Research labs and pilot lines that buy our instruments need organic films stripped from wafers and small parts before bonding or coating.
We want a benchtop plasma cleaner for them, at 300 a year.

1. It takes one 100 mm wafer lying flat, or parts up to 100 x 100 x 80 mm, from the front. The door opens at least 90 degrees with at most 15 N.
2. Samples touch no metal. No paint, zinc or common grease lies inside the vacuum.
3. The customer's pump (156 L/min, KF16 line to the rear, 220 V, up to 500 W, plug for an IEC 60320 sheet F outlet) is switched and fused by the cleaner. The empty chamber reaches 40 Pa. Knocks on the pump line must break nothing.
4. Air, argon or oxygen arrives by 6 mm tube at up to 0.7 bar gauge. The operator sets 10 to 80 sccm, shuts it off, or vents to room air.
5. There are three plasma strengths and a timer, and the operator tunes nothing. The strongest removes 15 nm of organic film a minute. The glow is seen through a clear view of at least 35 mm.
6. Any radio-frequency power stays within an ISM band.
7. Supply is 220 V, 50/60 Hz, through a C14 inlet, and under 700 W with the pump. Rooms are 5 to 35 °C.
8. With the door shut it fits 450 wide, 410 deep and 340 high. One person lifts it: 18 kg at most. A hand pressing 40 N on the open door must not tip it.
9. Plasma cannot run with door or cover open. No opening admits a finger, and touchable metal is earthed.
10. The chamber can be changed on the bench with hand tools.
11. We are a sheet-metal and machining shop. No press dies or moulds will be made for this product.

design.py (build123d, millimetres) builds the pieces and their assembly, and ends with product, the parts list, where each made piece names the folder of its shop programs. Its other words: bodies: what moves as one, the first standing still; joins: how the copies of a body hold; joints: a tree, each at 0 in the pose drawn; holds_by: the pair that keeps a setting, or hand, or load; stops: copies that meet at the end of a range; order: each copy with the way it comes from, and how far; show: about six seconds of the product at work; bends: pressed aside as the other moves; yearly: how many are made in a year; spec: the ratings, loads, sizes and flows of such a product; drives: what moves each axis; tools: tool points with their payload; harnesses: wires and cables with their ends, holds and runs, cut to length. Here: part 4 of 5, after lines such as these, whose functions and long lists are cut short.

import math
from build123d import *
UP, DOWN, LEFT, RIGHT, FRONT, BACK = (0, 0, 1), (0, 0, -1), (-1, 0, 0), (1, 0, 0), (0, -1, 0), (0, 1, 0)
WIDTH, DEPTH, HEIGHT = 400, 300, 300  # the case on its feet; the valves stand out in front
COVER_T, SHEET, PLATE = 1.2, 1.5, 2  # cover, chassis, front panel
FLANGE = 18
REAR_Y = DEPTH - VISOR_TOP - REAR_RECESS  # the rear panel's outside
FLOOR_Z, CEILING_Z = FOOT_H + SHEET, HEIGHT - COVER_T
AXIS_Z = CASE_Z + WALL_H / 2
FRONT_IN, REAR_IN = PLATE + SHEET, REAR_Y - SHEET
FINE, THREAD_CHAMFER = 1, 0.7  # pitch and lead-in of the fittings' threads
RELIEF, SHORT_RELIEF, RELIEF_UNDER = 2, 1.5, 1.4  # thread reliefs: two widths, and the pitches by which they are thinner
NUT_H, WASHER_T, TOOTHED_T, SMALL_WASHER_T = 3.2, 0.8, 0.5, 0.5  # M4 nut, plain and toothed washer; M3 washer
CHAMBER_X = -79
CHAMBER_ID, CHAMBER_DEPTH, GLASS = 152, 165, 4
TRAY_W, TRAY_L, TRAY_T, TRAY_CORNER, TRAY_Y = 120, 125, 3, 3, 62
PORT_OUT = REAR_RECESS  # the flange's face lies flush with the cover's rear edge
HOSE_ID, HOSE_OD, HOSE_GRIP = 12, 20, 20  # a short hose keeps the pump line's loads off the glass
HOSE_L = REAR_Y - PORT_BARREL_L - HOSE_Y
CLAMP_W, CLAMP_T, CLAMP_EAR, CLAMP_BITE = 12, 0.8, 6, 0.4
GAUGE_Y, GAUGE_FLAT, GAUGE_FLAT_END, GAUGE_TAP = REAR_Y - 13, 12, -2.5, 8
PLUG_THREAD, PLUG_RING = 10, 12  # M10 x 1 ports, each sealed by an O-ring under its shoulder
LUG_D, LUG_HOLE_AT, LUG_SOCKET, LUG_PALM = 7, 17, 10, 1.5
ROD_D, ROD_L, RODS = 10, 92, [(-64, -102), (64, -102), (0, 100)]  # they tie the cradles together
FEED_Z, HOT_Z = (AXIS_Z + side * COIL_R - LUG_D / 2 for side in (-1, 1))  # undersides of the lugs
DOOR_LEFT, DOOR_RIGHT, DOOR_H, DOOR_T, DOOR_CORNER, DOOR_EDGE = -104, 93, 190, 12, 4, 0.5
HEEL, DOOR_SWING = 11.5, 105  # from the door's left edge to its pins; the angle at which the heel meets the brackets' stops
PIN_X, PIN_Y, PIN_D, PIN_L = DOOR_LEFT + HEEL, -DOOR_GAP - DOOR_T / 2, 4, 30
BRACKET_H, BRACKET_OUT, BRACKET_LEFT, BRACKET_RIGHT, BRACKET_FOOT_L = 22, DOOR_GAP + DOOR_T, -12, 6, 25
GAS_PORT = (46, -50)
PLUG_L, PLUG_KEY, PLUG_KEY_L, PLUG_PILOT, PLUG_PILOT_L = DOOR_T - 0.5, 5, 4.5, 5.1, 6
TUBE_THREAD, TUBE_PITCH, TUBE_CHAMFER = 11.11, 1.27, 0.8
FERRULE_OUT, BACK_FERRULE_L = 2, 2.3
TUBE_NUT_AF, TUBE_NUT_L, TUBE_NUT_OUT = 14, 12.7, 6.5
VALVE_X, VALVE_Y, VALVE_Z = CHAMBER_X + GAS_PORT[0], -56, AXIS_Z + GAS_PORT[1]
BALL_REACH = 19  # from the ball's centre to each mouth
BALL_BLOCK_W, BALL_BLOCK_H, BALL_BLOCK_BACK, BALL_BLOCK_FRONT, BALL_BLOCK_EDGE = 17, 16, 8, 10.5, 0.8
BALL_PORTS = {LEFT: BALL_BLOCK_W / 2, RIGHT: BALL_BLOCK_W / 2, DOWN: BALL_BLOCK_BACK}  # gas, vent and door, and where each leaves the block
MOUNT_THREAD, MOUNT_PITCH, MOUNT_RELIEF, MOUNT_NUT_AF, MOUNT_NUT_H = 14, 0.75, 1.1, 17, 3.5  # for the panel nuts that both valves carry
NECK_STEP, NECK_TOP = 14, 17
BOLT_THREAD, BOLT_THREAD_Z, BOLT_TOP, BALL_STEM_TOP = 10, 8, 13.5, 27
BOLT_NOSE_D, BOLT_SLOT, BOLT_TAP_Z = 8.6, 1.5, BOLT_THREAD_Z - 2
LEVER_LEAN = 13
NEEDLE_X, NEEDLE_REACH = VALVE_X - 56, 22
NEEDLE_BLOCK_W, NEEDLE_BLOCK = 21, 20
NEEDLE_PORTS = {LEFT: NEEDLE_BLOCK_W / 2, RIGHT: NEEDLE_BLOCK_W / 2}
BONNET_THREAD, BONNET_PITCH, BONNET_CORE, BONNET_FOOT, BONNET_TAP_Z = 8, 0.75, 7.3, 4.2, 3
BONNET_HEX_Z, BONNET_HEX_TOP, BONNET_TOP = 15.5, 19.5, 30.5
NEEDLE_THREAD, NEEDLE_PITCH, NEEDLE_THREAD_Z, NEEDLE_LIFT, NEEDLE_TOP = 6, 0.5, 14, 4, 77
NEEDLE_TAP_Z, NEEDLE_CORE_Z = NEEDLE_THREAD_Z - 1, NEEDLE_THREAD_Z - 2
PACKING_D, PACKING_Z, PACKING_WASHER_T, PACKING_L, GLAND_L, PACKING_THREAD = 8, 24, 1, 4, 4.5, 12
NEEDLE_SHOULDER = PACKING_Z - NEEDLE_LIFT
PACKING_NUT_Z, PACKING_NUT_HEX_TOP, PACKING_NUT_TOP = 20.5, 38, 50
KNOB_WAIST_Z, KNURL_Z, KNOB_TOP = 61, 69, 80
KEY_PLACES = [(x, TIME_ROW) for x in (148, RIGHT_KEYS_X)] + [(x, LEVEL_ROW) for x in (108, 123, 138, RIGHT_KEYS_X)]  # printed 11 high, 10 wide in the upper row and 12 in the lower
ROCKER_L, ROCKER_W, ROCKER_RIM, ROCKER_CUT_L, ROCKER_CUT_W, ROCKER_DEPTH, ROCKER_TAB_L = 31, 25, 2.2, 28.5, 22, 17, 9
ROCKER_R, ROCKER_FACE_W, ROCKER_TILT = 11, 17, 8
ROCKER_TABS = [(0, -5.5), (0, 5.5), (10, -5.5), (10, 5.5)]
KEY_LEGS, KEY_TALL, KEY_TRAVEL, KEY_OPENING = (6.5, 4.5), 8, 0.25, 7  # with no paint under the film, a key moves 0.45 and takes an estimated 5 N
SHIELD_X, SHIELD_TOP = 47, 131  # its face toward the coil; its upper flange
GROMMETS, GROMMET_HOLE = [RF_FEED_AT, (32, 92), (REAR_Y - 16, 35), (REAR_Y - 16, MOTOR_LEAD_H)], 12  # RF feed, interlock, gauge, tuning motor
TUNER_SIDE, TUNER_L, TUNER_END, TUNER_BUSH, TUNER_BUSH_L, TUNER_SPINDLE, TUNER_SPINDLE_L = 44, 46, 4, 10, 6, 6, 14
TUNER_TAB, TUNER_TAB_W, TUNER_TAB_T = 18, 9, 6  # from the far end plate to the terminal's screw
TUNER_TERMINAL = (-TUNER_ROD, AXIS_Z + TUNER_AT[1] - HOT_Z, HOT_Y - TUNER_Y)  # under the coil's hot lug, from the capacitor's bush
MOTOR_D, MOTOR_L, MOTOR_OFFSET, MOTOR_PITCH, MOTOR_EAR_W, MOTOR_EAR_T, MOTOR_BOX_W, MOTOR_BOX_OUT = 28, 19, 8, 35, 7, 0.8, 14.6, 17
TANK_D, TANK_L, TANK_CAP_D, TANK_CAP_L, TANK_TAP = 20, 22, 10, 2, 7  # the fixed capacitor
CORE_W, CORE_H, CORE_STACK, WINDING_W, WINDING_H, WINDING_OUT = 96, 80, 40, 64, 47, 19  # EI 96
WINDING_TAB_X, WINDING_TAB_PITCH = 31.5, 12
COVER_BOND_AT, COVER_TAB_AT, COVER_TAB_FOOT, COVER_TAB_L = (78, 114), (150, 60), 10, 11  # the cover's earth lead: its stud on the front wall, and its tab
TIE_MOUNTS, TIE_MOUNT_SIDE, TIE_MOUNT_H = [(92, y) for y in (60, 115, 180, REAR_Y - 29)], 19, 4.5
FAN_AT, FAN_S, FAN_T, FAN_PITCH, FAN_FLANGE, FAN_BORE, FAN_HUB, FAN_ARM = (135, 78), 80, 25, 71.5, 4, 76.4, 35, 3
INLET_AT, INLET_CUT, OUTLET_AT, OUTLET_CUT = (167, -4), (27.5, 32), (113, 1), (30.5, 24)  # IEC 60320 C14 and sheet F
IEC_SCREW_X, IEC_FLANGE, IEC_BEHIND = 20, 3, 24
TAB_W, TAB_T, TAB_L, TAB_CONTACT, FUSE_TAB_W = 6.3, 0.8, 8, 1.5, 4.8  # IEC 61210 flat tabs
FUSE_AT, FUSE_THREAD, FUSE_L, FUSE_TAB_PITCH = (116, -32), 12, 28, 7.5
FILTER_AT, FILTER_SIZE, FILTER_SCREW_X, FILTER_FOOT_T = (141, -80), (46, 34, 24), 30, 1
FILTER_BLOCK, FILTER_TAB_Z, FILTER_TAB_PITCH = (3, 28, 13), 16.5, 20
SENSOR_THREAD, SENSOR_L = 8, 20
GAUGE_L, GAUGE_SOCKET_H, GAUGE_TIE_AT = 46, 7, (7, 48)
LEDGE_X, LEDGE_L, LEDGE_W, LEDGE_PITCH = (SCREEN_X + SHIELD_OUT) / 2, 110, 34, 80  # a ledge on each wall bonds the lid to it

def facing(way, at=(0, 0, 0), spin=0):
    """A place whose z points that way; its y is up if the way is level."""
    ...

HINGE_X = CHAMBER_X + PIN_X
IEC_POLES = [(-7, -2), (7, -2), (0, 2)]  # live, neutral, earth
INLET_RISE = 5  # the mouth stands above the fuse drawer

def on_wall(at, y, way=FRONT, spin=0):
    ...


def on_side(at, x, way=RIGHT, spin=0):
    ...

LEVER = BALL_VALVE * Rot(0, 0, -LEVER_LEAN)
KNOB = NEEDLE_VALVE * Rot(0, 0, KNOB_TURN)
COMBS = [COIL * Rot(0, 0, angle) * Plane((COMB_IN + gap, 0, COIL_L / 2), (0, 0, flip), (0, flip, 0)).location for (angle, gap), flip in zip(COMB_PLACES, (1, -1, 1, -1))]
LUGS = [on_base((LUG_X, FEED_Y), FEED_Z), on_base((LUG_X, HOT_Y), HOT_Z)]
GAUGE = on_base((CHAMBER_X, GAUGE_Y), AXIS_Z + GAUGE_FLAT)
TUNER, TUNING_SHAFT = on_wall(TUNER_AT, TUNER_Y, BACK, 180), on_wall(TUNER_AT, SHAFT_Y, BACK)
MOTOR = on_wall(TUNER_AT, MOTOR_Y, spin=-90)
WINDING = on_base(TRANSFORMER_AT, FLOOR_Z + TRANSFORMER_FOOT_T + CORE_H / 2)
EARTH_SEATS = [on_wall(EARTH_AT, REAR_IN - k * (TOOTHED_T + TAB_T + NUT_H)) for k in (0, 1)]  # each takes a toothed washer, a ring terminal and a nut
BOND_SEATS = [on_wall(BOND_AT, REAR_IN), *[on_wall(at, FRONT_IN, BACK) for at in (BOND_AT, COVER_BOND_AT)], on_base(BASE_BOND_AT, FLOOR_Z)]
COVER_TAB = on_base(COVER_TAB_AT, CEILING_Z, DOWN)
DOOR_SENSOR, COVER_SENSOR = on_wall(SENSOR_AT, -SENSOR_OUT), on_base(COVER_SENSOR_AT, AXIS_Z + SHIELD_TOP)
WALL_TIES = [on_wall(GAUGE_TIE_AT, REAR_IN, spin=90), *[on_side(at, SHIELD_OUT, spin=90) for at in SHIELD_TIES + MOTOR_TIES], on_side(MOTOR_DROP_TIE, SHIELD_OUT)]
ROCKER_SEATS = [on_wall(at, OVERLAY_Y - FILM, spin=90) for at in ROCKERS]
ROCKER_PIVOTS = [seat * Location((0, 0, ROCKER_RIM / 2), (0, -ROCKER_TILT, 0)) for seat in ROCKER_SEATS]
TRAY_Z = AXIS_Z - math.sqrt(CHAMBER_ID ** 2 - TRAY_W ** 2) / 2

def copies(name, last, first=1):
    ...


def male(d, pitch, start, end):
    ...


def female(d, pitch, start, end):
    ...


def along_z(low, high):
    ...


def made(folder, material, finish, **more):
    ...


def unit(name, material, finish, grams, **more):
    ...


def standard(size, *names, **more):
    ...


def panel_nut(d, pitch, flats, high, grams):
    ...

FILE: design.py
def tube_threads(ports, reach):
    return [male(TUBE_THREAD, TUBE_PITCH, Vector(way) * reach, Vector(way) * (root + RELIEF)) for way, root in ports.items()]


def joined(names, to, how):
    return [[name, to, how] for name in names]


def put(names, way=None, travel=20):
    step = {"put": [names] if isinstance(names, str) else names}
    return {**step, "from": list(way), "travel": travel} if way else step


def tube_joint(k, way):
    return [put(f"{name}-{k}", way, 25) for name in ("Front ferrule", "Back ferrule", "Tube nut")]


def screen_nuts(last, way):
    return [put(copies(name, last, last - 1), way, 10) for name in ("Screen washer", "Screen nut")]


def screen_ledge(k, way):
    return [{"group": f"ledge {k}", "steps": [put(f"Screen ledge-{k}"), put(copies("Lid nut", 8 + 2 * k, 7 + 2 * k), DOWN)]}, put(f"@ledge {k}", way), *screen_nuts(6 + 2 * k, way)]


def heading(place):
    return tuple(Plane(place).z_dir)


STEEL, ALLOY, STAINLESS, ACETAL = "steel DC01", "aluminium 6061-T6", "stainless steel 316", "acetal (POM)"
QUARTZ, BOROSILICATE, SPRING_BRONZE = "quartz glass", "borosilicate glass 3.3", "phosphor bronze"
SHEET_ALLOY, PROFILE_ALLOY, FITTING_STEEL, PTFE, LAMINATE = "aluminium 5052-H32", "aluminium 6063-T6", "stainless steel 304", "PTFE", "G10 laminate"
BEIGE, BLACK_ANODISED, FKM = "#d6c5a4 paint", "black anodised", {"material": "rubber FKM", "finish": "black rubber"}
ROCKER_UNIT = "lit rocker switch 31 x 25, narrow rocker, cut-out 28.5 x 22, 2-pole, 16 A, 230 V"
KEY_UNIT = "tactile switch 6 x 6 x 8, through-hole, 1.6 N"
FOOT_UNIT = "rubber foot 38 x 25, screw hole M6, 36 kg"
FAN_UNIT = "axial fan 80 x 80 x 25, 24 V, 64 m3/h"
FILTER_UNIT = "mains line filter 250 V 6 A, chassis can, 6.3 mm tabs"
TUNER_UNIT = "air variable capacitor 4 to 20 pF, 5 kV, ceramic frame, endless rotor with wiper, 0.01 N m"
MOTOR_UNIT = "small geared stepper motor 5 V 0.2 A, 1:64, can 28 mm, shaft 5 mm, leads 500 mm"
TRANSFORMER_UNIT = "mains transformer EI 96 x 40, 100 VA, 220 V to 30 V 3.3 A, with thermal fuse"
ROCKER_NAMES = ["pump switch", "power switch"]
KEY_NAMES = ["less time key", "more time key", "low key", "medium key", "high key", "off key"]
LEVER_SCREW_WAY, KNOB_SCREW_WAY = heading(LEVER * facing(FRONT)), heading(KNOB * facing(RIGHT))
KNOB_RANGE = 360 * NEEDLE_LIFT / NEEDLE_PITCH
LEVER_GAS, LEVER_VENT = LEVER_LEAN + 90, LEVER_LEAN - 90
PUMP_MOUTH = [CHAMBER_X, REAR_Y + PORT_OUT, AXIS_Z]
GAS_MOUTH, VENT_MOUTH = ([x, VALVE_Y, VALVE_Z] for x in (NEEDLE_X - NEEDLE_REACH, VALVE_X + BALL_REACH))

PIECES = {
    "Base": made("base", STEEL, BEIGE),
    "Front wall": made("front_wall", STEEL, BEIGE),
    "Front panel": made("front_panel", STEEL, BEIGE),
    "Rear panel": made("rear_panel", STEEL, BEIGE),
    "Cover": made("cover", STEEL, "#2f6fb0 paint"),
    "Shield": made("shield", SHEET_ALLOY, "aluminium"),
    "Screen wall": made("screen_wall", SHEET_ALLOY, "aluminium"),
    "Screen ledge": made("screen_ledge", SHEET_ALLOY, "aluminium"),
    "Screen lid": made("screen_lid", SHEET_ALLOY, "aluminium"),
    "Overlay": made("overlay", "PC", "#858c90 plastic", flexible=True),
    "Display window": made("display_window", "PET", "clear"),
    "Chamber": made("chamber", QUARTZ, "clear"),
    "Tray": made("tray", QUARTZ, "clear"),
    "Collar": made("collar", ACETAL, "black plastic"),
    "Pump port": made("pump_port", FITTING_STEEL, "stainless", threads=[
        female(PLUG_THREAD, FINE, *[(0, GAUGE_FLAT - depth, GAUGE_Y - REAR_Y) for depth in (0, GAUGE_TAP)])]),
    "RF coil": made("rf_coil", "copper", "copper"),
    "Tank strap": made("tank_strap", "copper", "copper"),
    "Tuner bracket": made("tuner_bracket", SHEET_ALLOY, "aluminium"),
    "Tuning shaft": made("tuning_shaft", ACETAL, "black plastic"),
    "Cradle": made("cradle", LAMINATE, "#a9c08c plastic"),
    "Comb": made("comb", PTFE, "white plastic"),
    "Tie rod": made("tie_rod", LAMINATE, "#a9c08c plastic"),
    "Door": made("door", ALLOY, "aluminium", threads=[female(PLUG_THREAD, FINE, (*GAS_PORT, DOOR_T), (*GAS_PORT, 0))]),
    "Hinge bracket": made("hinge_bracket", ALLOY, "aluminium"),
    "Upper hinge bracket": made("upper_hinge_bracket", ALLOY, "aluminium"),
    "Door contact": made("door_contact", SPRING_BRONZE, "nickel", flexible=True),
    "Catch post": made("catch_post", ALLOY, BLACK_ANODISED),
    "Window": made("window", BOROSILICATE, "clear"),
    "Window cushion": made("window_cushion", PTFE, "white plastic"),
    "Window ring": made("window_ring", ALLOY, "aluminium"),
    "Door port": made("door_port", STAINLESS, "stainless", threads=[male(PLUG_THREAD, FINE, *along_z(-RELIEF, -PLUG_L))]),
    "Three-way valve body": made("ball_valve_body", STAINLESS, "stainless", threads=[
        *tube_threads(BALL_PORTS, BALL_REACH), male(MOUNT_THREAD, MOUNT_PITCH, *along_z(NECK_TOP, BALL_BLOCK_FRONT + MOUNT_RELIEF)),
        female(BOLT_THREAD, FINE, *along_z(NECK_TOP, BOLT_TAP_Z))]),
    "Ball seat": made("ball_seat", PTFE, "white plastic"),
    "Port insert": made("port_insert", STAINLESS, "stainless"),
    "Ball stem": made("ball_stem", STAINLESS, "stainless"),
    "Packing bolt": made("packing_bolt", STAINLESS, "stainless", threads=[male(BOLT_THREAD, FINE, *along_z(BOLT_TOP, BOLT_THREAD_Z))]),
    "Lever": made("lever", ACETAL, "black plastic"),
    "Link tube": made("link_tube", STAINLESS, "stainless"),
    "Needle valve body": made("needle_valve_body", STAINLESS, "stainless", threads=[
        *tube_threads(NEEDLE_PORTS, NEEDLE_REACH), female(BONNET_THREAD, BONNET_PITCH, *along_z(NEEDLE_BLOCK / 2, BONNET_TAP_Z))]),
    "Bonnet": made("bonnet", STAINLESS, "stainless", threads=[
        male(BONNET_THREAD, BONNET_PITCH, *along_z(NEEDLE_BLOCK / 2 - SHORT_RELIEF, BONNET_FOOT)), male(PACKING_THREAD, FINE, *along_z(BONNET_HEX_TOP + SHORT_RELIEF, BONNET_TOP)),
        female(NEEDLE_THREAD, NEEDLE_PITCH, *along_z(PACKING_Z, NEEDLE_TAP_Z))]),
    "Needle": made("needle", STAINLESS, "stainless", threads=[male(NEEDLE_THREAD, NEEDLE_PITCH, *along_z(NEEDLE_SHOULDER, NEEDLE_THREAD_Z))]),
    "Packing washer": made("packing_washer", STAINLESS, "stainless"),
    "Packing": made("packing", PTFE, "white plastic"),
    "Gland": made("gland", STAINLESS, "stainless"),
    "Packing nut": made("packing_nut", STAINLESS, "stainless", threads=[
        female(PACKING_THREAD, FINE, *along_z(PACKING_NUT_Z, BONNET_TOP + 1.5 * FINE)), male(MOUNT_THREAD, MOUNT_PITCH, *along_z(PACKING_NUT_HEX_TOP + MOUNT_RELIEF, PACKING_NUT_TOP))]),
    "Knob": made("knob", STAINLESS, "stainless"),
    "Control board": made("control_board", "FR4", "green plastic"),
    "Supply board": made("supply_board", "FR4", "green plastic"),
    "RF board": made("rf_board", "FR4", "green plastic"),
    "Heat sink": made("heat_sink", PROFILE_ALLOY, BLACK_ANODISED),

    **standard("CLINCH M4", "Base nut", "Flange nut", "Wall nut", "Port nut", "Lid nut"),
    **standard("CLINCH M6", "Foot nut"),
    **standard("STANDOFF M3x8", "Control standoff", "Board standoff"),
    **standard("STUD M4x10", "Shield stud", "Screen stud", "Transformer stud", "Filter stud", "Bond stud"),
    **standard("STUD M4x15", "Earth stud"),
    **standard("STUD M3x15", "Collar stud"),
    **standard("ISO7380 M4x8", "Base screw", "Panel screw", "Cover screw", "Port screw", "Post screw", "Contact screw", "Lid screw", finish="stainless"),
    **standard("ISO7380 M4x12", "Cradle screw", finish="stainless"),
    **standard("ISO7380 M4x35", "Fan screw", finish="stainless"),
    **standard("ISO7380 M4x16", "Rod screw", finish="stainless"),
    **standard("ISO4762 M4x10", "Bracket screw", "Catch screw", finish="stainless"),
    **standard("ISO4762 M2.5x6", "Window screw", finish="stainless"),
    **standard("ISO7045 M6x16", "Foot screw"),
    **standard("ISO7045 M4x8", "Lug screw"),
    **standard("ISO7045 M4x6", "Capacitor screw"),
    **standard("ISO7045 M3x6", "Control screw", "Board screw"),
    **standard("ISO7045 M3x8", "Sink screw", "MOSFET screw", "Motor screw"),
    **standard("ISO10642 M3x10", "Socket screw"),
    **standard("ISO4026 M3x5", "Lever screw"),  # set screws in metal go in with thread locker
    **standard("ISO4026 M3x6", "Knob lock screw", "Shaft screw"),
    **standard("ISO4026 M4x8", "Knob screw"),
    **standard("ISO4032 M4", "Shield nut", "Screen nut", "Transformer nut", "Earth nut", "Filter nut"),
    **standard("ISO10511 M4", "Fan nut"),
    **standard("ISO10511 M3", "Collar nut", "Socket nut", "Motor nut"),
    **standard("ISO7089 M4", "Port washer", finish="stainless"),
    **standard("ISO7089 M3", "Collar washer"),
    **standard("MAGNET 12x3", "Door magnet", "Catch magnet", "Bracket magnet", "Cover magnet"),
    **standard("ORING 150x6", "Door O-ring", **FKM),
    **standard("ORING 160x3", "Collar O-ring", **FKM),
    **standard("ORING 46x1.5", "Window O-ring", **FKM),
    **standard("ORING 12x1.5", "Plug O-ring", **FKM),
    **standard("ORING 9.5x1.5", "Bonnet O-ring", **FKM),

    **{name: unit("toothed lock washer DIN 6797 A, M4", "spring steel", "zinc steel", 0.1)
       for name in ("Earth washer", "Filter washer", "Shield washer", "Screen washer", "Bracket washer", "Catch washer", "Transformer washer")},
    "Hinge pin": unit("hardened dowel pin 4 m6 x 30, steel, ISO 8734", "hardened steel, 60 HRC", "ground steel", 2.96),
    "Wafer": unit("silicon wafer 100 mm, SEMI M1", "crystal silicon", "chrome", 9.5, prop=True),
    "Thrust washer": unit("bronze washer M4, 4.3 x 9 x 0.8, nickel-plated", "phosphor bronze", "nickel", 0.35),
    "Valve mount nut": panel_nut(MOUNT_THREAD, MOUNT_PITCH, MOUNT_NUT_AF, MOUNT_NUT_H, 2.5),
    "Fuse nut": panel_nut(FUSE_THREAD, 1, 14, 2, 1.1),
    "Tuner nut": panel_nut(TUNER_BUSH, 0.75, 12, 2, 0.9),
    "Sensor nut": panel_nut(SENSOR_THREAD, 0.75, 10, 2, 0.7),
    "Tube nut": unit("nut for a 6 mm twin-ferrule tube fitting, 7/16-20", STAINLESS, "stainless", 8, threads=[
        female(TUBE_THREAD, TUBE_PITCH, *along_z(TUBE_NUT_OUT - TUBE_NUT_L, FERRULE_OUT))]),
    "Front ferrule": unit("front ferrule for 6 mm tube", STAINLESS, "stainless", 0.8),
    "Back ferrule": unit("back ferrule for 6 mm tube", STAINLESS, "stainless", 0.6),
    "Stem hose": unit(f"FKM vacuum hose {HOSE_ID} x {HOSE_OD}, {HOSE_L} long", "rubber FKM", "black rubber", 24),
    "Hose clamp": unit(f"spring band hose clamp {HOSE_OD} x {CLAMP_W}, DIN 3021", "spring steel", "zinc steel", 5.3),
    "Foot": unit(FOOT_UNIT, "rubber", "black rubber", 27.15),
    "Foot washer": unit(FOOT_UNIT, "zinc steel", "zinc steel", 1.05),
    "Grommet": unit("rubber grommet for a 12 mm hole, 12 x 8, 1.5 mm panel", "rubber", "black rubber", 0.9, flexible=True),
    "Earth tab": unit("weld-on angled flat tab 6.3 x 0.8, nickel-plated steel", STEEL, "nickel", 0.8),
    "Tie mount": unit("self-adhesive cable tie mount 19 x 19", "pa66", "white plastic", 0.8),
    "Rocker switch": unit(ROCKER_UNIT, "pa66", "black plastic", 11.2),
    "Rocker": unit(ROCKER_UNIT, "pc", "#c8101c plastic", 3.8),
    "Key switch": unit(KEY_UNIT, "pa6", "black plastic", 0.25),
    "Key button": unit(KEY_UNIT, "pom", "grey plastic", 0.07),
    "Lamp": unit("red LED bar 5.8 x 2.3, 2 V 10 mA", "epoxy", "#7a1418 plastic", 0.2),
    "Display": unit("red LED display, four digits, 30 x 14, 2 V 10 mA a segment", "epoxy", "#701a20 plastic", 4),
    "MOSFET": unit("power MOSFET FDPF770N15A, TO-220F, 150 V 10 A, insulated", "epoxy", "black plastic", 2),
    "Transformer core": unit(TRANSFORMER_UNIT, "electrical steel", "dark grey paint", 1890),
    "Transformer winding": unit(TRANSFORMER_UNIT, "copper, taped", "yellow plastic", 520),
    "Mains inlet": unit("IEC appliance inlet C14, 10 A, with fuse, screwed, 6.3 mm tabs", "pa6", "black plastic", 18),  # fuse 5 x 20, T 5 A
    "Pump socket": unit("IEC appliance outlet sheet F, 10 A 250 V, screwed, 6.3 mm tabs", "pa6", "black plastic", 16),
    "Fuse holder": unit("panel fuse holder 5 x 20, 250 V, with fuse T 4 A", "pa66", "black plastic", 7, threads=[male(FUSE_THREAD, 1, *along_z(0, -9))]),
    "Line filter": unit(FILTER_UNIT, "tinned steel", "zinc steel", 70),
    "Filter block": unit(FILTER_UNIT, "pa66", "black plastic", 2.5),
    "Fan frame": unit(FAN_UNIT, "pbt, glass-filled", "black plastic", 43.5),
    "Fan rotor": unit(FAN_UNIT, "pbt, glass-filled, on a steel ring magnet", "dark grey plastic", 30),
    "Vacuum gauge": unit("Pirani vacuum sensor M10x1, 0.1 to 1000 Pa, 5 V 0.1 W", "stainless steel 304", "stainless", 55, threads=[male(PLUG_THREAD, 1, *along_z(0, -6))]),
    "Tuning capacitor": unit(TUNER_UNIT, "steatite and brass", "white plastic", 48, threads=[male(TUNER_BUSH, 0.75, *along_z(0, TUNER_BUSH_L))]),
    "Tuning stator": unit(TUNER_UNIT, "aluminium", "aluminium", 12, threads=[female(4, 0.7, TUNER_TERMINAL, Vector(TUNER_TERMINAL) + Vector(BACK) * TUNER_TAB_T)]),
    "Tuning rotor": unit(TUNER_UNIT, "aluminium and brass", "aluminium", 20),
    "Tuning motor": unit(MOTOR_UNIT, "zinc steel", "zinc steel", 39),
    "Motor shaft": unit(MOTOR_UNIT, "steel", "steel", 2),
    "Tank capacitor": unit("ceramic RF barrel capacitor 15 pF NP0, 7.5 kV, 20 x 22, M4 both ends", "ceramic and brass", "white plastic", 22, threads=[
        female(4, 0.7, *along_z(0, TANK_TAP)), female(4, 0.7, *along_z(TANK_L, TANK_L - TANK_TAP))]),
    "Feed post": unit("ceramic standoff insulator 12 x 45, M4 both ends", "steatite", "white plastic", 13, threads=[
        female(4, 0.7, *along_z(0, 8)), female(4, 0.7, *along_z(FEED_Z - FLOOR_Z, FEED_Z - FLOOR_Z - 8))]),
    "Coil lug": unit("tubular cable lug 10 mm2, M4, tinned", "copper", "tin", 3),
    **{name: unit("magnetic reed sensor M8, normally open, 24 V 0.5 A, with leads", "pa66", "black plastic", 3, threads=[male(SENSOR_THREAD, 0.75, *along_z(0, -SENSOR_L))])
       for name in ("Door sensor", "Cover sensor")},
}

# Clinch nuts, studs, standoffs and the earth tab go into the steel sheets before these are painted
ORDER = [
    {"group": "base", "steps": [
        put("Base-1"), put([*copies("Base nut", 6), *copies("Foot nut", 4)], UP), put(copies("Flange nut", 2), RIGHT, 5), put(copies("Flange nut", 4, 3), LEFT, 5),
        put([*copies("Shield stud", 2), *copies("Transformer stud", 4), "Bond stud-4"], DOWN), put("Earth washer-6", UP), put("Earth nut-6", UP), put(copies("Screen stud", 2), LEFT),
        *[put([f"Foot-{k}", f"Foot washer-{k}"], DOWN) for k in range(1, 5)], put(copies("Foot screw", 4), DOWN, 40),
        put(["Feed post-1", *copies("Tie mount", 4)], UP), put("Post screw-1", DOWN),
        {"group": "RF stage", "steps": [
            put("RF board-1"), put("Heat sink-1", RIGHT), put(copies("Sink screw", 2), LEFT), put("MOSFET-1", RIGHT, 40), put("MOSFET screw-1", FRONT)]},
        {"group": "shield", "steps": [
            put("Shield-1"), put(copies("Board standoff", 8), LEFT), put(copies("Lid nut", 4), DOWN),
            put([*copies("Shield stud", 8, 7), *copies("Tie mount", 10, 6)], RIGHT), put(copies("Grommet", 4), RIGHT),
            {"group": "tuner", "steps": [
                put("Tuner bracket-1"), put(["Tuning capacitor-1", "Tuning stator-1", "Tuning rotor-1"], FRONT), put("Tuner nut-1", BACK, 40), put("Tuning shaft-1", BACK, 40),
                put(["Tuning motor-1", "Motor shaft-1"], BACK), put(copies("Motor screw", 2), BACK), put(copies("Motor nut", 2), FRONT, 10), put(copies("Shaft screw", 2), UP)]},
            put("@tuner", LEFT), put(copies("Shield washer", 8, 7), LEFT, 40), put(copies("Shield nut", 8, 7), LEFT, 40),
            put("Tank capacitor-1", LEFT), put("Capacitor screw-1", RIGHT), put("Cover sensor-1", UP), put("Sensor nut-3", DOWN),
            put("@RF stage", RIGHT), put("Supply board-1", RIGHT), put(copies("Board screw", 8), RIGHT)]},
        put("@shield", UP, 40), put(copies("Shield washer", 2), UP), put(copies("Shield nut", 2), UP),
        {"group": "cage", "steps": [
            put("RF coil-1"), put(copies("Coil lug", 2), RIGHT),
            *[put(f"Comb-{k}", tuple(Plane(place).y_dir), 10) for k, place in enumerate(COMBS, 1)],
            {"group": "front cradle", "steps": [put("Cradle-1"), put(copies("Tie rod", 3), BACK), put(copies("Rod screw", 3), FRONT)]},
            put("@front cradle", FRONT, ROD_L), put("Cradle-2", BACK), put(copies("Rod screw", 6, 4), BACK)]},
        {"put": ["@cage"], "path": [[0, 0, 1], [-14, 0, 0], [0, 0, HEIGHT]]}, put(copies("Cradle screw", 4), DOWN),
        put("Tank strap-1", UP, 30), put(copies("Lug screw", 2), UP), put("Capacitor screw-2", LEFT),
        {"group": "screen wall", "steps": [put("Screen wall-1"), put(copies("Lid nut", 8, 5), DOWN)]},
        {"put": ["@screen wall"], "path": [[10, 0, 0], [0, 0, HEIGHT]]}, *screen_nuts(2, RIGHT)]},
    put("@base"),
    put(["Transformer core-1", "Transformer winding-1"], UP, HEIGHT), put(copies("Transformer washer", 4), UP, 90), put(copies("Transformer nut", 4), UP, 90),

    {"group": "rear", "steps": [
        put("Rear panel-1"), put(copies("Port nut", 3), FRONT), put("Flange nut-7", RIGHT), put("Flange nut-8", LEFT),
        put([*copies("Shield stud", 6, 5), *copies("Filter stud", 2), *copies("Screen stud", 10, 9), "Earth stud-1", "Bond stud-1"], BACK),
        put(copies("Screen stud", 6, 5), LEFT), *screen_ledge(2, FRONT),
        put(["Earth washer-1", "Earth washer-3", "Tie mount-5"], FRONT), put(["Earth nut-1", "Earth nut-3"], FRONT),
        put(["Fan frame-1", "Fan rotor-1"], FRONT), put(copies("Fan screw", 4), BACK, 35), put(copies("Fan nut", 4), FRONT),
        put(["Mains inlet-1", "Pump socket-1"], BACK, 40), put(copies("Socket screw", 4), BACK), put(copies("Socket nut", 4), FRONT, 40),
        put("Fuse holder-1", BACK, 45), put("Fuse nut-1", FRONT, 40), put(["Line filter-1", *copies("Filter block", 2)], FRONT),
        put(copies("Filter washer", 2), FRONT, 30), put(copies("Filter nut", 2), FRONT, 30), put("Earth washer-2", FRONT), put("Earth nut-2", FRONT)]},
    put("@rear", BACK, 60), put(copies("Base screw", 6, 4), DOWN, 10), *screen_nuts(6, RIGHT),
    *[{"put": copies(name, 6, 5), "path": [[0, -45, 0], [-3 * FLANGE, 0, 0], [0, 0, HEIGHT]]} for name in ("Shield washer", "Shield nut")],

    {"group": "controller", "steps": [
        put("Control board-1"), *[put([f"Key switch-{k}", f"Key button-{k}"], FRONT) for k in range(1, 7)], put("Display-1", FRONT), put(copies("Lamp", 5), FRONT)]},
    {"group": "front", "steps": [
        put("Front wall-1"), put(copies("Wall nut", 10), BACK), put("Flange nut-5", RIGHT), put("Flange nut-6", LEFT),
        put([*copies("Shield stud", 4, 3), *copies("Collar stud", 4), *copies("Control standoff", 6), *copies("Bond stud", 3, 2), *copies("Screen stud", 8, 7)], FRONT),
        put(copies("Screen stud", 4, 3), LEFT), *screen_ledge(1, BACK),
        put(copies("Earth washer", 5, 4), BACK), put(copies("Earth nut", 5, 4), BACK),
        {"group": "overlay", "steps": [put("Overlay-1"), put("Display window-1", BACK)]},
        put("@overlay", FRONT), put("Front panel-1", FRONT), put(copies("Panel screw", 8), FRONT), put("Door contact-1", FRONT), put(copies("Contact screw", 2), FRONT),
        {"group": "door sensor", "steps": [put("Door sensor-1"), put("Sensor nut-1", BACK)]}, put("@door sensor", FRONT), put("Sensor nut-2", BACK),
        put("Collar-1", BACK, 30), put(copies("Collar washer", 4), BACK), put(copies("Collar nut", 4), BACK), put("Collar O-ring-1", BACK),
        put("Hinge bracket-1", FRONT), put(copies("Bracket washer", 2), BACK), put(copies("Bracket screw", 2), BACK), put("Bracket magnet-1", FRONT),
        put("Catch post-1", FRONT), put("Catch washer-1", BACK), put("Catch screw-1", BACK), put("Catch magnet-1", FRONT),
        put("@controller", BACK), put(copies("Control screw", 6), BACK), *[put([f"Rocker switch-{k}", f"Rocker-{k}"], FRONT, 35) for k in (1, 2)]]},
    put("@front", FRONT, 40), put(copies("Base screw", 3), DOWN, 10),
    *[{"put": copies(name, 4, 3), "path": [[9, 0, 0], [0, FLANGE, 0], [FLANGE - 3, 0, 0], [0, 0, HEIGHT]]} for name in ("Screen washer", "Screen nut")],
    *[{"put": copies(name, 4, 3), "path": [[0, 18, 0], [-FLANGE, 0, 0], [0, 0, HEIGHT]]} for name in ("Shield washer", "Shield nut")],
    {"group": "chamber", "steps": [put("Chamber-1"), put("Stem hose-1", BACK, 30), put(copies("Hose clamp", 2), BACK, HOSE_L)]},
    put("@chamber", FRONT, DEPTH),  # it slides in on the lower combs until its bead meets the collar
    put("Pump port-1", BACK, 50), put(copies("Port washer", 3), BACK), put(copies("Port screw", 3), BACK),
    *[{"put": [name], "path": [[0, 0, 15], [0, -LEDGE_W, 0], [0, 0, HEIGHT]]} for name in ("Plug O-ring-1", "Vacuum gauge-1")],
    {"group": "load", "steps": [put("Tray-1"), put("Wafer-1", UP)]}, put("@load", FRONT, CHAMBER_DEPTH),

    {"group": "needle valve", "steps": [
        put("Needle valve body-1"),
        *[put(name, UP, KNOB_TOP) for name in ("Bonnet O-ring-1", "Bonnet-1", "Needle-1", "Packing washer-1", "Packing-1", "Gland-1", "Packing nut-1", "Valve mount nut-2", "Knob-1")],
        put(["Knob screw-1", "Knob lock screw-1"], KNOB_SCREW_WAY), *tube_joint(5, LEFT), put("Link tube-1", RIGHT), *tube_joint(4, RIGHT), *tube_joint(3, RIGHT)[::-1]]},
    {"group": "valves", "steps": [
        put("Three-way valve body-1"), put("Ball seat-1", FRONT, 35), put("Port insert-1", LEFT), put("Port insert-2", RIGHT),
        *[put(name, FRONT, 35) for name in ("Ball stem-1", "Ball seat-2", "Packing bolt-1", "Valve mount nut-1")],
        put("Lever-1", FRONT), put("Lever screw-1", LEVER_SCREW_WAY, 30), *tube_joint(2, RIGHT), put("@needle valve", LEFT)]},
    {"group": "door", "steps": [
        put("Door-1"), put("Hinge pin-1", DOWN), put("Hinge pin-2", UP), put([*copies("Door magnet", 4), "Door O-ring-1"], BACK),
        *[put(name, FRONT) for name in ("Window O-ring-1", "Window-1", "Window cushion-1", "Window ring-1", copies("Window screw", 3), "Plug O-ring-2", "Door port-1")],
        *tube_joint(1, FRONT)[::-1], put("@valves", FRONT, 25), put("Thrust washer-2", UP, PIN_L),
        {"group": "upper bracket", "steps": [put("Upper hinge bracket-1"), put("Bracket magnet-2", FRONT)]}, put("@upper bracket", UP, PIN_L)]},
    put("Thrust washer-1", UP), {"put": ["@door"], "path": [[0, 0, BRACKET_H + 2], [0, -30, 0]]},  # the door is hung ajar, not shut
    *[{"put": copies(name, 4, 3), "path": [[0, 20, 0], [0, 0, 20], [10, 10, 0], [0, 0, HEIGHT]]} for name in ("Bracket washer", "Bracket screw")],
    put("Screen lid-1", UP), put(copies("Lid screw", 12), UP),
    {"group": "cover", "steps": [put("Cover-1"), put(["Earth tab-1", "Cover magnet-1"], DOWN)]},
    put("@cover", UP, HEIGHT), put(copies("Cover screw", 4), LEFT), put(copies("Cover screw", 8, 5), RIGHT),
]

# ---------------------------------------------------------------- Wiring
# Supplies
#   220 V, 2.7 A at most: Mains inlet (fuse T 5 A), Line filter, power switch (Rocker switch-2); harnesses Inlet and Mains.
#   30 V 3.3 A, alternating: Transformer to Supply board J1; harness Secondary.
#   6 to 28 V, held to 2.2 A, behind the RF relay: Supply board J2 to RF board J1, with 24 V for the bias and the heat sink's thermistor; harness RF supply.
#   5 V 0.35 A: Supply board J3 to Control board J1, with the level, relay, interlock, pressure, thermistor and current signals; harness Control.
# Loads and sensors
#   Outside pump, 2.3 A: pump switch (Rocker switch-1), Fuse holder (T 4 A), Pump socket; harness Mains.
#   RF coil, 30 W at 13.56 MHz: RF board J2 to the Feed post, back through Tank capacitor, Tuning capacitor and Shield; harness RF feed.
#   The coil's current, and a sixteenth of its frequency: RF board J3 to Control board J3; harness RF sense.
#   Tuning motor, 5 V 0.2 A: Control board J2; harness Tuning.
#   Fan, 24 V 0.1 A: Supply board J4; harness Fan.
#   Door sensor and Cover sensor, in series with the RF relay's coil, 24 V 20 mA: Supply board J5; harness Interlock.
#   Vacuum gauge, 5 V 20 mA: Supply board J6; harness Gauge.
# Earth: Mains inlet to Earth stud, and from there to Pump socket; harnesses Earth and Pump earth.
#   Rear panel to Base and Front wall by the Bond studs, and on to the Cover's Earth tab; harnesses Mains and Cover earth.
#   Front wall to Front panel by the Panel screws on bare spots, and to Door by the Contact screws and the Door contact.
#   Screen wall and Screen ledges to Base, Front wall and Rear panel by the Screen studs; Screen lid to them and to Shield by the Lid screws.

def point(place, *at):
    return list((place * Pos(*at)).position)


def near_front(x, depth, h):
    """A place for a lead, at that depth behind the front panel's face."""
    return [x, depth, AXIS_Z + h]


def near_rear(x, depth, h):
    return near_front(x, REAR_Y - depth, h)


def wire_ends(on, by, out, **pins):
    middle = sum(map(Vector, pins.values()), Vector()) / len(pins)
    return {"on": on, "by": by, "at": list(middle), "out": list(out), "pins": pins}


def spades(on, out, width=TAB_W, across=UP, **tips):
    """Insulated receptacles, pushed home on the tabs with those tips."""
    contacts = {name: list(Vector(tip) - Vector(out) * TAB_CONTACT) for name, tip in tips.items()}
    return {**wire_ends(on, f"spade {width}", out, **contacts), "row": list(across)}


def wire_end(on, by, at, out, row):
    return {"on": on, "by": by, "at": list(at), "out": list(out), "row": list(row)}


def header(board, ref):
    return {"board": board, "ref": ref}


def supply_header(ref):
    return header("Supply board-1", ref)


def earth_ring(stud, seat, out):
    return wire_end(stud, "ring M4", point(seat, 0, 0, TOOTHED_T), out, heading(seat))


def sensor_leads(name, place, row):
    return wire_end(name, "lead", point(place, 0, 0, -SENSOR_L), heading(place * facing(DOWN)), row)


def tie(k):
    return {"tie": f"Tie mount-{k}", "at": [*TIE_MOUNTS[k - 1], TRUNK_Z], "along": list(BACK), "after": CASE_BUILT}


def wall_tie(k, along):
    return {"tie": f"Tie mount-{k}", "at": point(WALL_TIES[k - len(TIE_MOUNTS) - 1], 0, 0, TIE_MOUNT_H + 1.5), "along": list(along)}


def through(k):
    """A lead through one of the shield's grommets, from the coil's side."""
    return [point(on_side(GROMMETS[k - 1], SHIELD_X), 0, 0, z) for z in (-6, SHEET + 6)]


def rocker_tabs(k, row):
    live, neutral = (point(ROCKER_SEATS[k - 1], x, y, -ROCKER_DEPTH - ROCKER_TAB_L) for x, y in ROCKER_TABS[2 * row:2 * row + 2])
    return {**spades(f"Rocker switch-{k}", BACK, L=live, N=neutral), "after": CASE_BUILT}


def filter_tabs(k, way):
    live, neutral = (point(on_wall(FILTER_AT, REAR_IN), way[0] * (FILTER_SIZE[0] / 2 + TAB_L), side * FILTER_TAB_PITCH / 2, FILTER_TAB_Z) for side in (1, -1))
    return spades(f"Filter block-{k}", way, across=BACK, L=live, N=neutral)


def winding_tabs(side, *names):
    tips = {name: point(WINDING, side * WINDING_TAB_X, (k - (len(names) - 1) / 2) * WINDING_TAB_PITCH, WINDING_H / 2 + TAB_L) for k, name in enumerate(names)}
    return spades("Transformer winding-1", UP, across=RIGHT, **tips)


def sleeved(*via):
    return {"via": list(via), "cover": "sleeve"}


def mains_pair(net, start, end, amps):
    return [[f"L {net}", f"{start}.L", f"{end}.L", LIVE, amps], [f"N {net}", f"{start}.N", f"{end}.N", NEUTRAL, amps]]


def pin_to_pin(start, end, size, *wires):
    return [[net, f"{start}.{k}", f"{end}.{k}", f"{size} {colour}", amps] for k, (net, colour, amps) in enumerate(wires, 1)]


LIVE, NEUTRAL, EARTH = (f"0.75 mm2 {colour}" for colour in ("brown", "blue", "green-yellow"))
SENSOR_LEAD = "AWG26 black"
FED, SWITCHED = 0, 1  # a rocker's rows of tabs; its lamp lies across the switched ones
REAR_BUILT, CASE_BUILT = "Filter nut-2", "Shield nut-4"  # steps of the order
TRUNK_Z = FLOOR_Z + TIE_MOUNT_H + 3.5
INLET_L, INLET_N, INLET_PE = (point(on_wall(INLET_AT, REAR_Y, BACK), x, h + INLET_RISE, -IEC_BEHIND - TAB_L) for x, h in IEC_POLES)
OUTLET_N, OUTLET_L, OUTLET_PE = (point(on_wall(OUTLET_AT, REAR_Y, BACK), x, h, -IEC_BEHIND - TAB_L) for x, h in IEC_POLES)
FUSE_IN, FUSE_OUT = (point(on_wall(FUSE_AT, REAR_Y, BACK), side * FUSE_TAB_PITCH / 2, 0, -FUSE_L - TAB_L) for side in (1, -1))

HARNESSES = [
    {"name": "Inlet", "after": REAR_BUILT,
     "ends": {"inlet": spades("Mains inlet-1", FRONT, L=INLET_L, N=INLET_N), "filter": filter_tabs(1, RIGHT)},
     "runs": [sleeved("inlet", 112, near_rear(176, 57, -14), near_rear(184, 38, -44), "filter")],
     "wires": mains_pair("inlet", "inlet", "filter", 2.7)},
    {"name": "Earth", "after": REAR_BUILT,
     "ends": {"inlet": spades("Mains inlet-1", FRONT, PE=INLET_PE), "stud": earth_ring("Earth stud-1", EARTH_SEATS[0], RIGHT)},
     "runs": [["inlet", 125, near_rear(176, 55, 8), near_rear(190, 40, -10), near_rear(186, 20, -36), "stud"]],
     "wires": [["PE", "inlet.PE", "stud.1", EARTH]]},
    {"name": "Pump earth", "after": REAR_BUILT,
     "ends": {"socket": spades("Pump socket-1", FRONT, PE=OUTLET_PE), "stud": earth_ring("Earth stud-1", EARTH_SEATS[1], LEFT)},
     "runs": [["socket", 110, near_rear(124, 51, 8), near_rear(138, 36, -12), near_rear(136, 20, -36), "stud"]],
     "wires": [["PE", "socket.PE", "stud.1", EARTH]]},

    {"name": "Cover earth", "after": "Earth nut-5",
     "ends": {"stud": earth_ring("Bond stud-3", BOND_SEATS[2], RIGHT), "cover": spades("Earth tab-1", DOWN, across=RIGHT, PE=point(COVER_TAB, 0, 0, COVER_TAB_L))},
     "runs": [["stud", 130, near_front(114, 24, 106), near_front(124, 44, 76), near_front(144, 57, 76), "cover"]],
     "wires": [["PE", "stud.1", "cover.PE", EARTH]]},
    {"name": "Mains", "after": REAR_BUILT,
     "ends": {"filter": filter_tabs(2, LEFT), "fuse": spades("Fuse holder-1", FRONT, FUSE_TAB_W, A=FUSE_IN, B=FUSE_OUT),
              "socket": spades("Pump socket-1", FRONT, L=OUTLET_L, N=OUTLET_N), "power": rocker_tabs(2, FED), "pump": rocker_tabs(1, SWITCHED),
              "rear": earth_ring("Bond stud-1", BOND_SEATS[0], DOWN), "front": {**earth_ring("Bond stud-2", BOND_SEATS[1], DOWN), "after": CASE_BUILT},
              "base": {**earth_ring("Bond stud-4", BOND_SEATS[3], LEFT), "after": CASE_BUILT}},
     "holds": {"t1": tie(1), "t2": tie(2), "t3": tie(3), "t4": tie(4), "y": {"at": near_rear(104, 62, -52), "along": list(UP)}},
     "runs": [["filter", 68, "t4"], ["rear", 78, "t4"], sleeved("t4", 46, "t3", 64, "t2", 54, "t1"), sleeved("t1", 114, "power"), sleeved("t1", 108, near_front(98, 54, -72), "pump"),
              ["t1", 98, "front"], ["t4", 52, "base"], sleeved("t3", 90, "y", 64, "socket"), ["y", 32, "fuse"]],
     "wires": [*mains_pair("filtered", "filter", "power", 2.7), ["PE", "rear.1", "front.1", EARTH], ["PE", "rear.1", "base.1", EARTH],
               ["L pump", "pump.L", "fuse.A", LIVE, 2.3], ["L pump fused", "fuse.B", "socket.L", LIVE, 2.3], ["N pump", "pump.N", "socket.N", NEUTRAL, 2.3]]},
    {"name": "Primary", "after": CASE_BUILT,
     "ends": {"power": rocker_tabs(2, SWITCHED), "pump": rocker_tabs(1, FED), "primary": winding_tabs(1, "L", "N")},
     "runs": [sleeved("pump", 75, near_front(134, 68, -58), "power", 125, near_front(170, 60, -38), near_front(181, 105, -30), "primary")],
     "wires": [*mains_pair("switched", "power", "pump", 2.3), *mains_pair("switched", "power", "primary", 0.45)]},
    {"name": "Secondary", "after": CASE_BUILT,
     "ends": {"winding": winding_tabs(-1, "1", "2"), "supply": supply_header("J1")},
     "runs": [sleeved("winding", 95, "supply")],
     "wires": pin_to_pin("winding", "supply", "AWG20", ("AC_A", "red", 3.3), ("AC_B", "red", 3.3))},
    {"name": "RF supply", "after": "Board screw-8",
     "ends": {"supply": supply_header("J2"), "rf": header("RF board-1", "J1")},
     "runs": [["supply", 60, "rf"]],
     "wires": pin_to_pin("supply", "rf", "AWG20", ("VRF", "red", 2.2), ("GND", "black", 2.2), ("+24V", "yellow", 0.02), ("SINK", "orange", 0.01))},
    {"name": "RF feed", "after": "MOSFET screw-1",
     "ends": {"rf": {**header("RF board-1", "J2"), "out": LEFT},
              "post": {**wire_end("Coil lug-1", "ring M4", point(LUGS[0], 0, 0, LUG_PALM), RIGHT, UP), "after": "Cradle screw-4"}},
     "runs": [["post", 52, *through(1), "rf"]],
     "wires": pin_to_pin("rf", "post", "1.5 mm2", ("RF", "white PTFE", 4.5))},
    {"name": "Control", "after": CASE_BUILT,
     "ends": {"supply": supply_header("J3"), "control": header("Control board-1", "J1")},
     "runs": [{"via": ["supply", 80, "control"], "cover": "braid"}],
     "wires": pin_to_pin("supply", "control", "AWG26", ("+5V", "red", 0.35), ("GND", "black", 0.35), ("LEVEL", "orange", 0.01), ("MADE", "yellow", 0.01),
                         ("RF_ON", "violet", 0.01), ("CLOSED", "grey", 0.01), ("PRESSURE", "white", 0.01), ("SINK", "pink", 0.01), ("CURRENT", "brown", 0.01))},
    {"name": "RF sense", "after": CASE_BUILT,
     "ends": {"rf": header("RF board-1", "J3"), "control": header("Control board-1", "J3")},
     "runs": [{"via": ["rf", 80, "control"], "cover": "twisted"}],
     "wires": pin_to_pin("rf", "control", "AWG26", ("COIL", "white", 0.01), ("GND>RETURN", "black", 0.01), ("COUNT", "yellow", 0.01))},
    {"name": "Tuning", "after": CASE_BUILT,
     "ends": {"motor": wire_end("Tuning motor-1", "lead", point(MOTOR, 0, -MOTOR_OFFSET - MOTOR_BOX_OUT, 4 - MOTOR_L), LEFT, UP),
              "control": {**header("Control board-1", "J2"), "fitted_in_place": True}},
     "holds": {"t8": wall_tie(8, BACK), "t9": wall_tie(9, BACK), "t10": wall_tie(10, UP)},
     "runs": [{"via": ["motor", 150, near_front(0, *GROMMETS[3]), *through(4), "t8", 110, "t9", 130, near_front(56, 22, 110), "t10", 125, near_front(100, 50, 5), "control"], "cover": "twisted"}],
     "wires": pin_to_pin("motor", "control", "AWG26", *[(f"PHASE_{k}", colour, 0.1) for k, colour in enumerate(("blue", "pink", "yellow", "orange"), 1)], ("+5V", "red", 0.2))},
    {"name": "Fan", "after": CASE_BUILT,
     "ends": {"fan": wire_end("Fan frame-1", "lead", point(on_wall(FAN_AT, REAR_IN), -FAN_S / 2, 0, FAN_ARM), LEFT, UP), "supply": supply_header("J4")},
     "holds": {"t6": wall_tie(6, BACK)},
     "runs": [{"via": ["fan", 75, "t6", 80, "supply"], "cover": "twisted"}],
     "wires": pin_to_pin("fan", "supply", "AWG26", ("+24V", "red", 0.1), ("GND", "black", 0.1))},
    {"name": "Interlock", "after": CASE_BUILT,
     "ends": {"door": sensor_leads("Door sensor-1", DOOR_SENSOR, UP), "cover": sensor_leads("Cover sensor-1", COVER_SENSOR, RIGHT),
              "supply": {**supply_header("J5"), "fitted_in_place": True}},
     "holds": {"y": {"at": near_front(SHIELD_X - 12, *GROMMETS[1]), "along": list(RIGHT)}},
     "runs": [["door", 48, "y", 78, *through(2), "supply"], ["cover", 62, near_front(20, 45, 98), "y"]],
     "wires": [["+24V", "supply.1", "door.1", SENSOR_LEAD, 0.02], ["DOOR", "door.2", "supply.2", SENSOR_LEAD, 0.02],
               ["DOOR", "supply.3", "cover.1", SENSOR_LEAD, 0.02], ["LOOP", "cover.2", "supply.4", SENSOR_LEAD, 0.02]]},
    {"name": "Gauge", "after": "Vacuum gauge-1",
     "ends": {"gauge": wire_end("Vacuum gauge-1", "JST XH 3", point(GAUGE, 0, 0, GAUGE_L + GAUGE_SOCKET_H), UP, RIGHT), "supply": {**supply_header("J6"), "fitted_in_place": True}},
     "holds": {"t5": wall_tie(5, RIGHT), "t7": wall_tie(7, BACK)},
     "runs": [{"via": ["gauge", 112, near_rear(-58, 13, 85), "t5", 95, *through(3), "t7", 80, "supply"], "cover": "twisted"}],
     "wires": pin_to_pin("gauge", "supply", "AWG26", ("+5V", "red", 0.02), ("GAUGE", "white", 0.01), ("GND", "black", 0.02))},
]

product = {
    "name": "Benchtop RF plasma cleaner, 3 L",
    "yearly": 300,
    "pieces": PIECES,
    "bodies": {
        "case": ["Base-1"],
        "door": ["Door-1", "Door O-ring-1", *copies("Hinge pin", 2), *copies("Door magnet", 4),
                 "Window O-ring-1", "Window-1", "Window cushion-1", "Window ring-1", *copies("Window screw", 3),
                 "Door port-1", "Plug O-ring-2", "Three-way valve body-1", *copies("Ball seat", 2), *copies("Port insert", 2), "Packing bolt-1", *copies("Valve mount nut", 2),
                 "Link tube-1", *copies("Tube nut", 5), *copies("Front ferrule", 5), *copies("Back ferrule", 5),
                 "Needle valve body-1", "Bonnet O-ring-1", "Bonnet-1", "Packing washer-1", "Packing-1", "Gland-1", "Packing nut-1"],
        "lever": ["Ball stem-1", "Lever-1", "Lever screw-1"],
        "needle": ["Needle-1", "Knob-1", "Knob screw-1", "Knob lock screw-1"],
        "fan": ["Fan rotor-1"],
        "tuning": ["Tuning rotor-1", "Tuning shaft-1", *copies("Shaft screw", 2), "Motor shaft-1"],
        **{name: [f"Rocker-{k}"] for k, name in enumerate(ROCKER_NAMES, 1)},
        **{name: [f"Key button-{k}"] for k, name in enumerate(KEY_NAMES, 1)},
    },
    "joins": [
        *joined([*copies("Base nut", 6), *copies("Foot nut", 4), *copies("Flange nut", 4), *copies("Shield stud", 2), *copies("Transformer stud", 4),
                 *copies("Screen stud", 2), "Bond stud-4"], "Base-1", "press"),
        *joined([*copies("Wall nut", 10), *copies("Flange nut", 6, 5), *copies("Shield stud", 4, 3), *copies("Collar stud", 4), *copies("Control standoff", 6),
                 *copies("Bond stud", 3, 2), *copies("Screen stud", 4, 3), *copies("Screen stud", 8, 7)], "Front wall-1", "press"),
        *joined([*copies("Port nut", 3), *copies("Flange nut", 8, 7), *copies("Shield stud", 6, 5), *copies("Filter stud", 2), "Earth stud-1", "Bond stud-1",
                 *copies("Screen stud", 6, 5), *copies("Screen stud", 10, 9)], "Rear panel-1", "press"),
        *joined([*copies("Board standoff", 8), *copies("Shield stud", 8, 7), *copies("Lid nut", 4)], "Shield-1", "press"),
        *joined(copies("Lid nut", 8, 5), "Screen wall-1", "press"),
        *joined(copies("Lid nut", 10, 9), "Screen ledge-1", "press"),
        *joined(copies("Lid nut", 12, 11), "Screen ledge-2", "press"),
        *[["Stem hose-1", name, "press"] for name in ("Chamber-1", "Pump port-1")],
        *joined(copies("Hose clamp", 2), "Stem hose-1", "clamp"),
        *joined(copies("Hinge pin", 2), "Door-1", "press"),
        *joined(copies("Port insert", 2), "Three-way valve body-1", "press"),
        ["Earth tab-1", "Cover-1", "weld"],
        ["Cover magnet-1", "Cover-1", "glue"],
        ["Door O-ring-1", "Door-1", "snap"],
        ["Collar O-ring-1", "Collar-1", "snap"],
        ["Overlay-1", "Front wall-1", "glue"],
        ["Display window-1", "Overlay-1", "glue"],
        *joined(copies("Tie mount", 4), "Base-1", "glue"),
        ["Tie mount-5", "Rear panel-1", "glue"],
        *joined(copies("Tie mount", 10, 6), "Shield-1", "glue"),
        ["Catch magnet-1", "Catch post-1", "glue"],
        ["Bracket magnet-1", "Hinge bracket-1", "glue"],
        ["Bracket magnet-2", "Upper hinge bracket-1", "glue"],
        *joined(copies("Door magnet", 4), "Door-1", "glue"),
        *joined(copies("Rocker switch", 2), "Front wall-1", "snap"),
        *joined(copies("Grommet", 4), "Shield-1", "snap"),
        *joined(["Front ferrule-1", "Back ferrule-1"], "Door port-1", "crimp"),  # the ferrules are swaged on by their nuts
        *joined([*copies("Front ferrule", 4, 3), *copies("Back ferrule", 4, 3)], "Link tube-1", "crimp"),
        *joined(copies("Coil lug", 2), "RF coil-1", "solder"),
        *joined([*copies("Key switch", 6), *copies("Lamp", 5), "Display-1"], "Control board-1", "solder"),
        ["MOSFET-1", "RF board-1", "solder"],
        ["Tray-1", "Chamber-1", "rests"],
        ["Wafer-1", "Tray-1", "rests"],
    ],
    "joints": [
        {"name": "door", "type": "hinge", "on": "case", "moves": "door", "at": [HINGE_X, PIN_Y, AXIS_Z], "axis": DOWN, "range": [0, DOOR_SWING],
         "holds_by": "hand"},
        {"name": "three-way valve", "type": "hinge", "on": "door", "moves": "lever", "at": [VALVE_X, VALVE_Y, VALVE_Z], "axis": FRONT, "range": [LEVER_VENT, LEVER_GAS],
         "holds_by": ["Ball seat-2", "Ball stem-1"]},
        {"name": "needle valve", "type": "screw", "on": "door", "moves": "needle", "at": [NEEDLE_X, VALVE_Y, VALVE_Z + NEEDLE_THREAD_Z], "axis": UP, "pitch": NEEDLE_PITCH,
         "range": [0, KNOB_RANGE], "holds_by": ["Packing-1", "Needle-1"]},
        {"name": "fan", "type": "hinge", "on": "case", "moves": "fan", "at": on_wall(FAN_AT, REAR_IN).position, "axis": FRONT},
        {"name": "tuning", "type": "hinge", "on": "case", "moves": "tuning", "at": TUNER.position, "axis": BACK},
        *[{"name": name, "type": "hinge", "on": "case", "moves": name, "at": pivot.position, "axis": LEFT, "range": [0, 2 * ROCKER_TILT],
           "holds_by": [f"Rocker switch-{k}", f"Rocker-{k}"]} for k, (name, pivot) in enumerate(zip(ROCKER_NAMES, ROCKER_PIVOTS), 1)],
        *[{"name": name, "type": "slide", "on": "case", "moves": name, "at": on_wall(at, PLATE).position, "axis": BACK, "range": [0, KEY_TRAVEL]}
          for name, at in zip(KEY_NAMES, KEY_PLACES)],
    ],
    "stops": [
        {"joint": "door", "at": 0, "between": ["Door O-ring-1", "Chamber-1"]},
        {"joint": "door", "at": DOOR_SWING, "between": ["Door-1", "Hinge bracket-1"]},
        *[{"joint": "three-way valve", "at": end, "between": ["Lever-1", "Three-way valve body-1"]} for end in (LEVER_VENT, LEVER_GAS)],
        {"joint": "needle valve", "at": 0, "between": ["Needle-1", "Needle valve body-1"]},
        {"joint": "needle valve", "at": KNOB_RANGE, "between": ["Needle-1", "Packing washer-1"]},
    ],
    "bends": [["Door contact-1", "Door-1"]],
    "drives": [{"joint": "fan", "by": ["Fan frame-1", "Fan rotor-1"], "rated": 0.003, "peak": 0.006, "speed": 18000, "brake": False},
               {"joint": "tuning", "by": ["Tuning motor-1", "Motor shaft-1"], "rated": 0.034, "peak": 0.034, "speed": 90, "brake": False}],
    "tools": [{"on": "Tray-1", "at": [CHAMBER_X, TRAY_Y, TRAY_Z + TRAY_T], "payload_kg": 0.5}],
    "order": ORDER,
    "harnesses": HARNESSES,
    "show": [
        {"move": {"door": 100}, "seconds": 1.2},
        {"move": {"door": 0}, "seconds": 1},
        {"move": {"power switch": 2 * ROCKER_TILT, "pump switch": 2 * ROCKER_TILT}, "seconds": 0.3},
        {"move": {"three-way valve": LEVER_GAS, "more time key": KEY_TRAVEL, "fan": 720}, "seconds": 0.8},
        {"move": {"needle valve": 1080, "more time key": 0, "fan": 1170}, "seconds": 0.6},
        {"move": {"needle valve": 540, "high key": KEY_TRAVEL, "fan": 1620}, "seconds": 0.6},
        {"light": True, "seconds": 0.4},
        {"move": {"high key": 0, "tuning": 30, "off key": KEY_TRAVEL, "fan": 2340}, "seconds": 0.8, "steady": True},
        {"move": {"off key": 0, "pump switch": 0, "three-way valve": LEVER_VENT, "fan": 3240}, "seconds": 1},
    ],
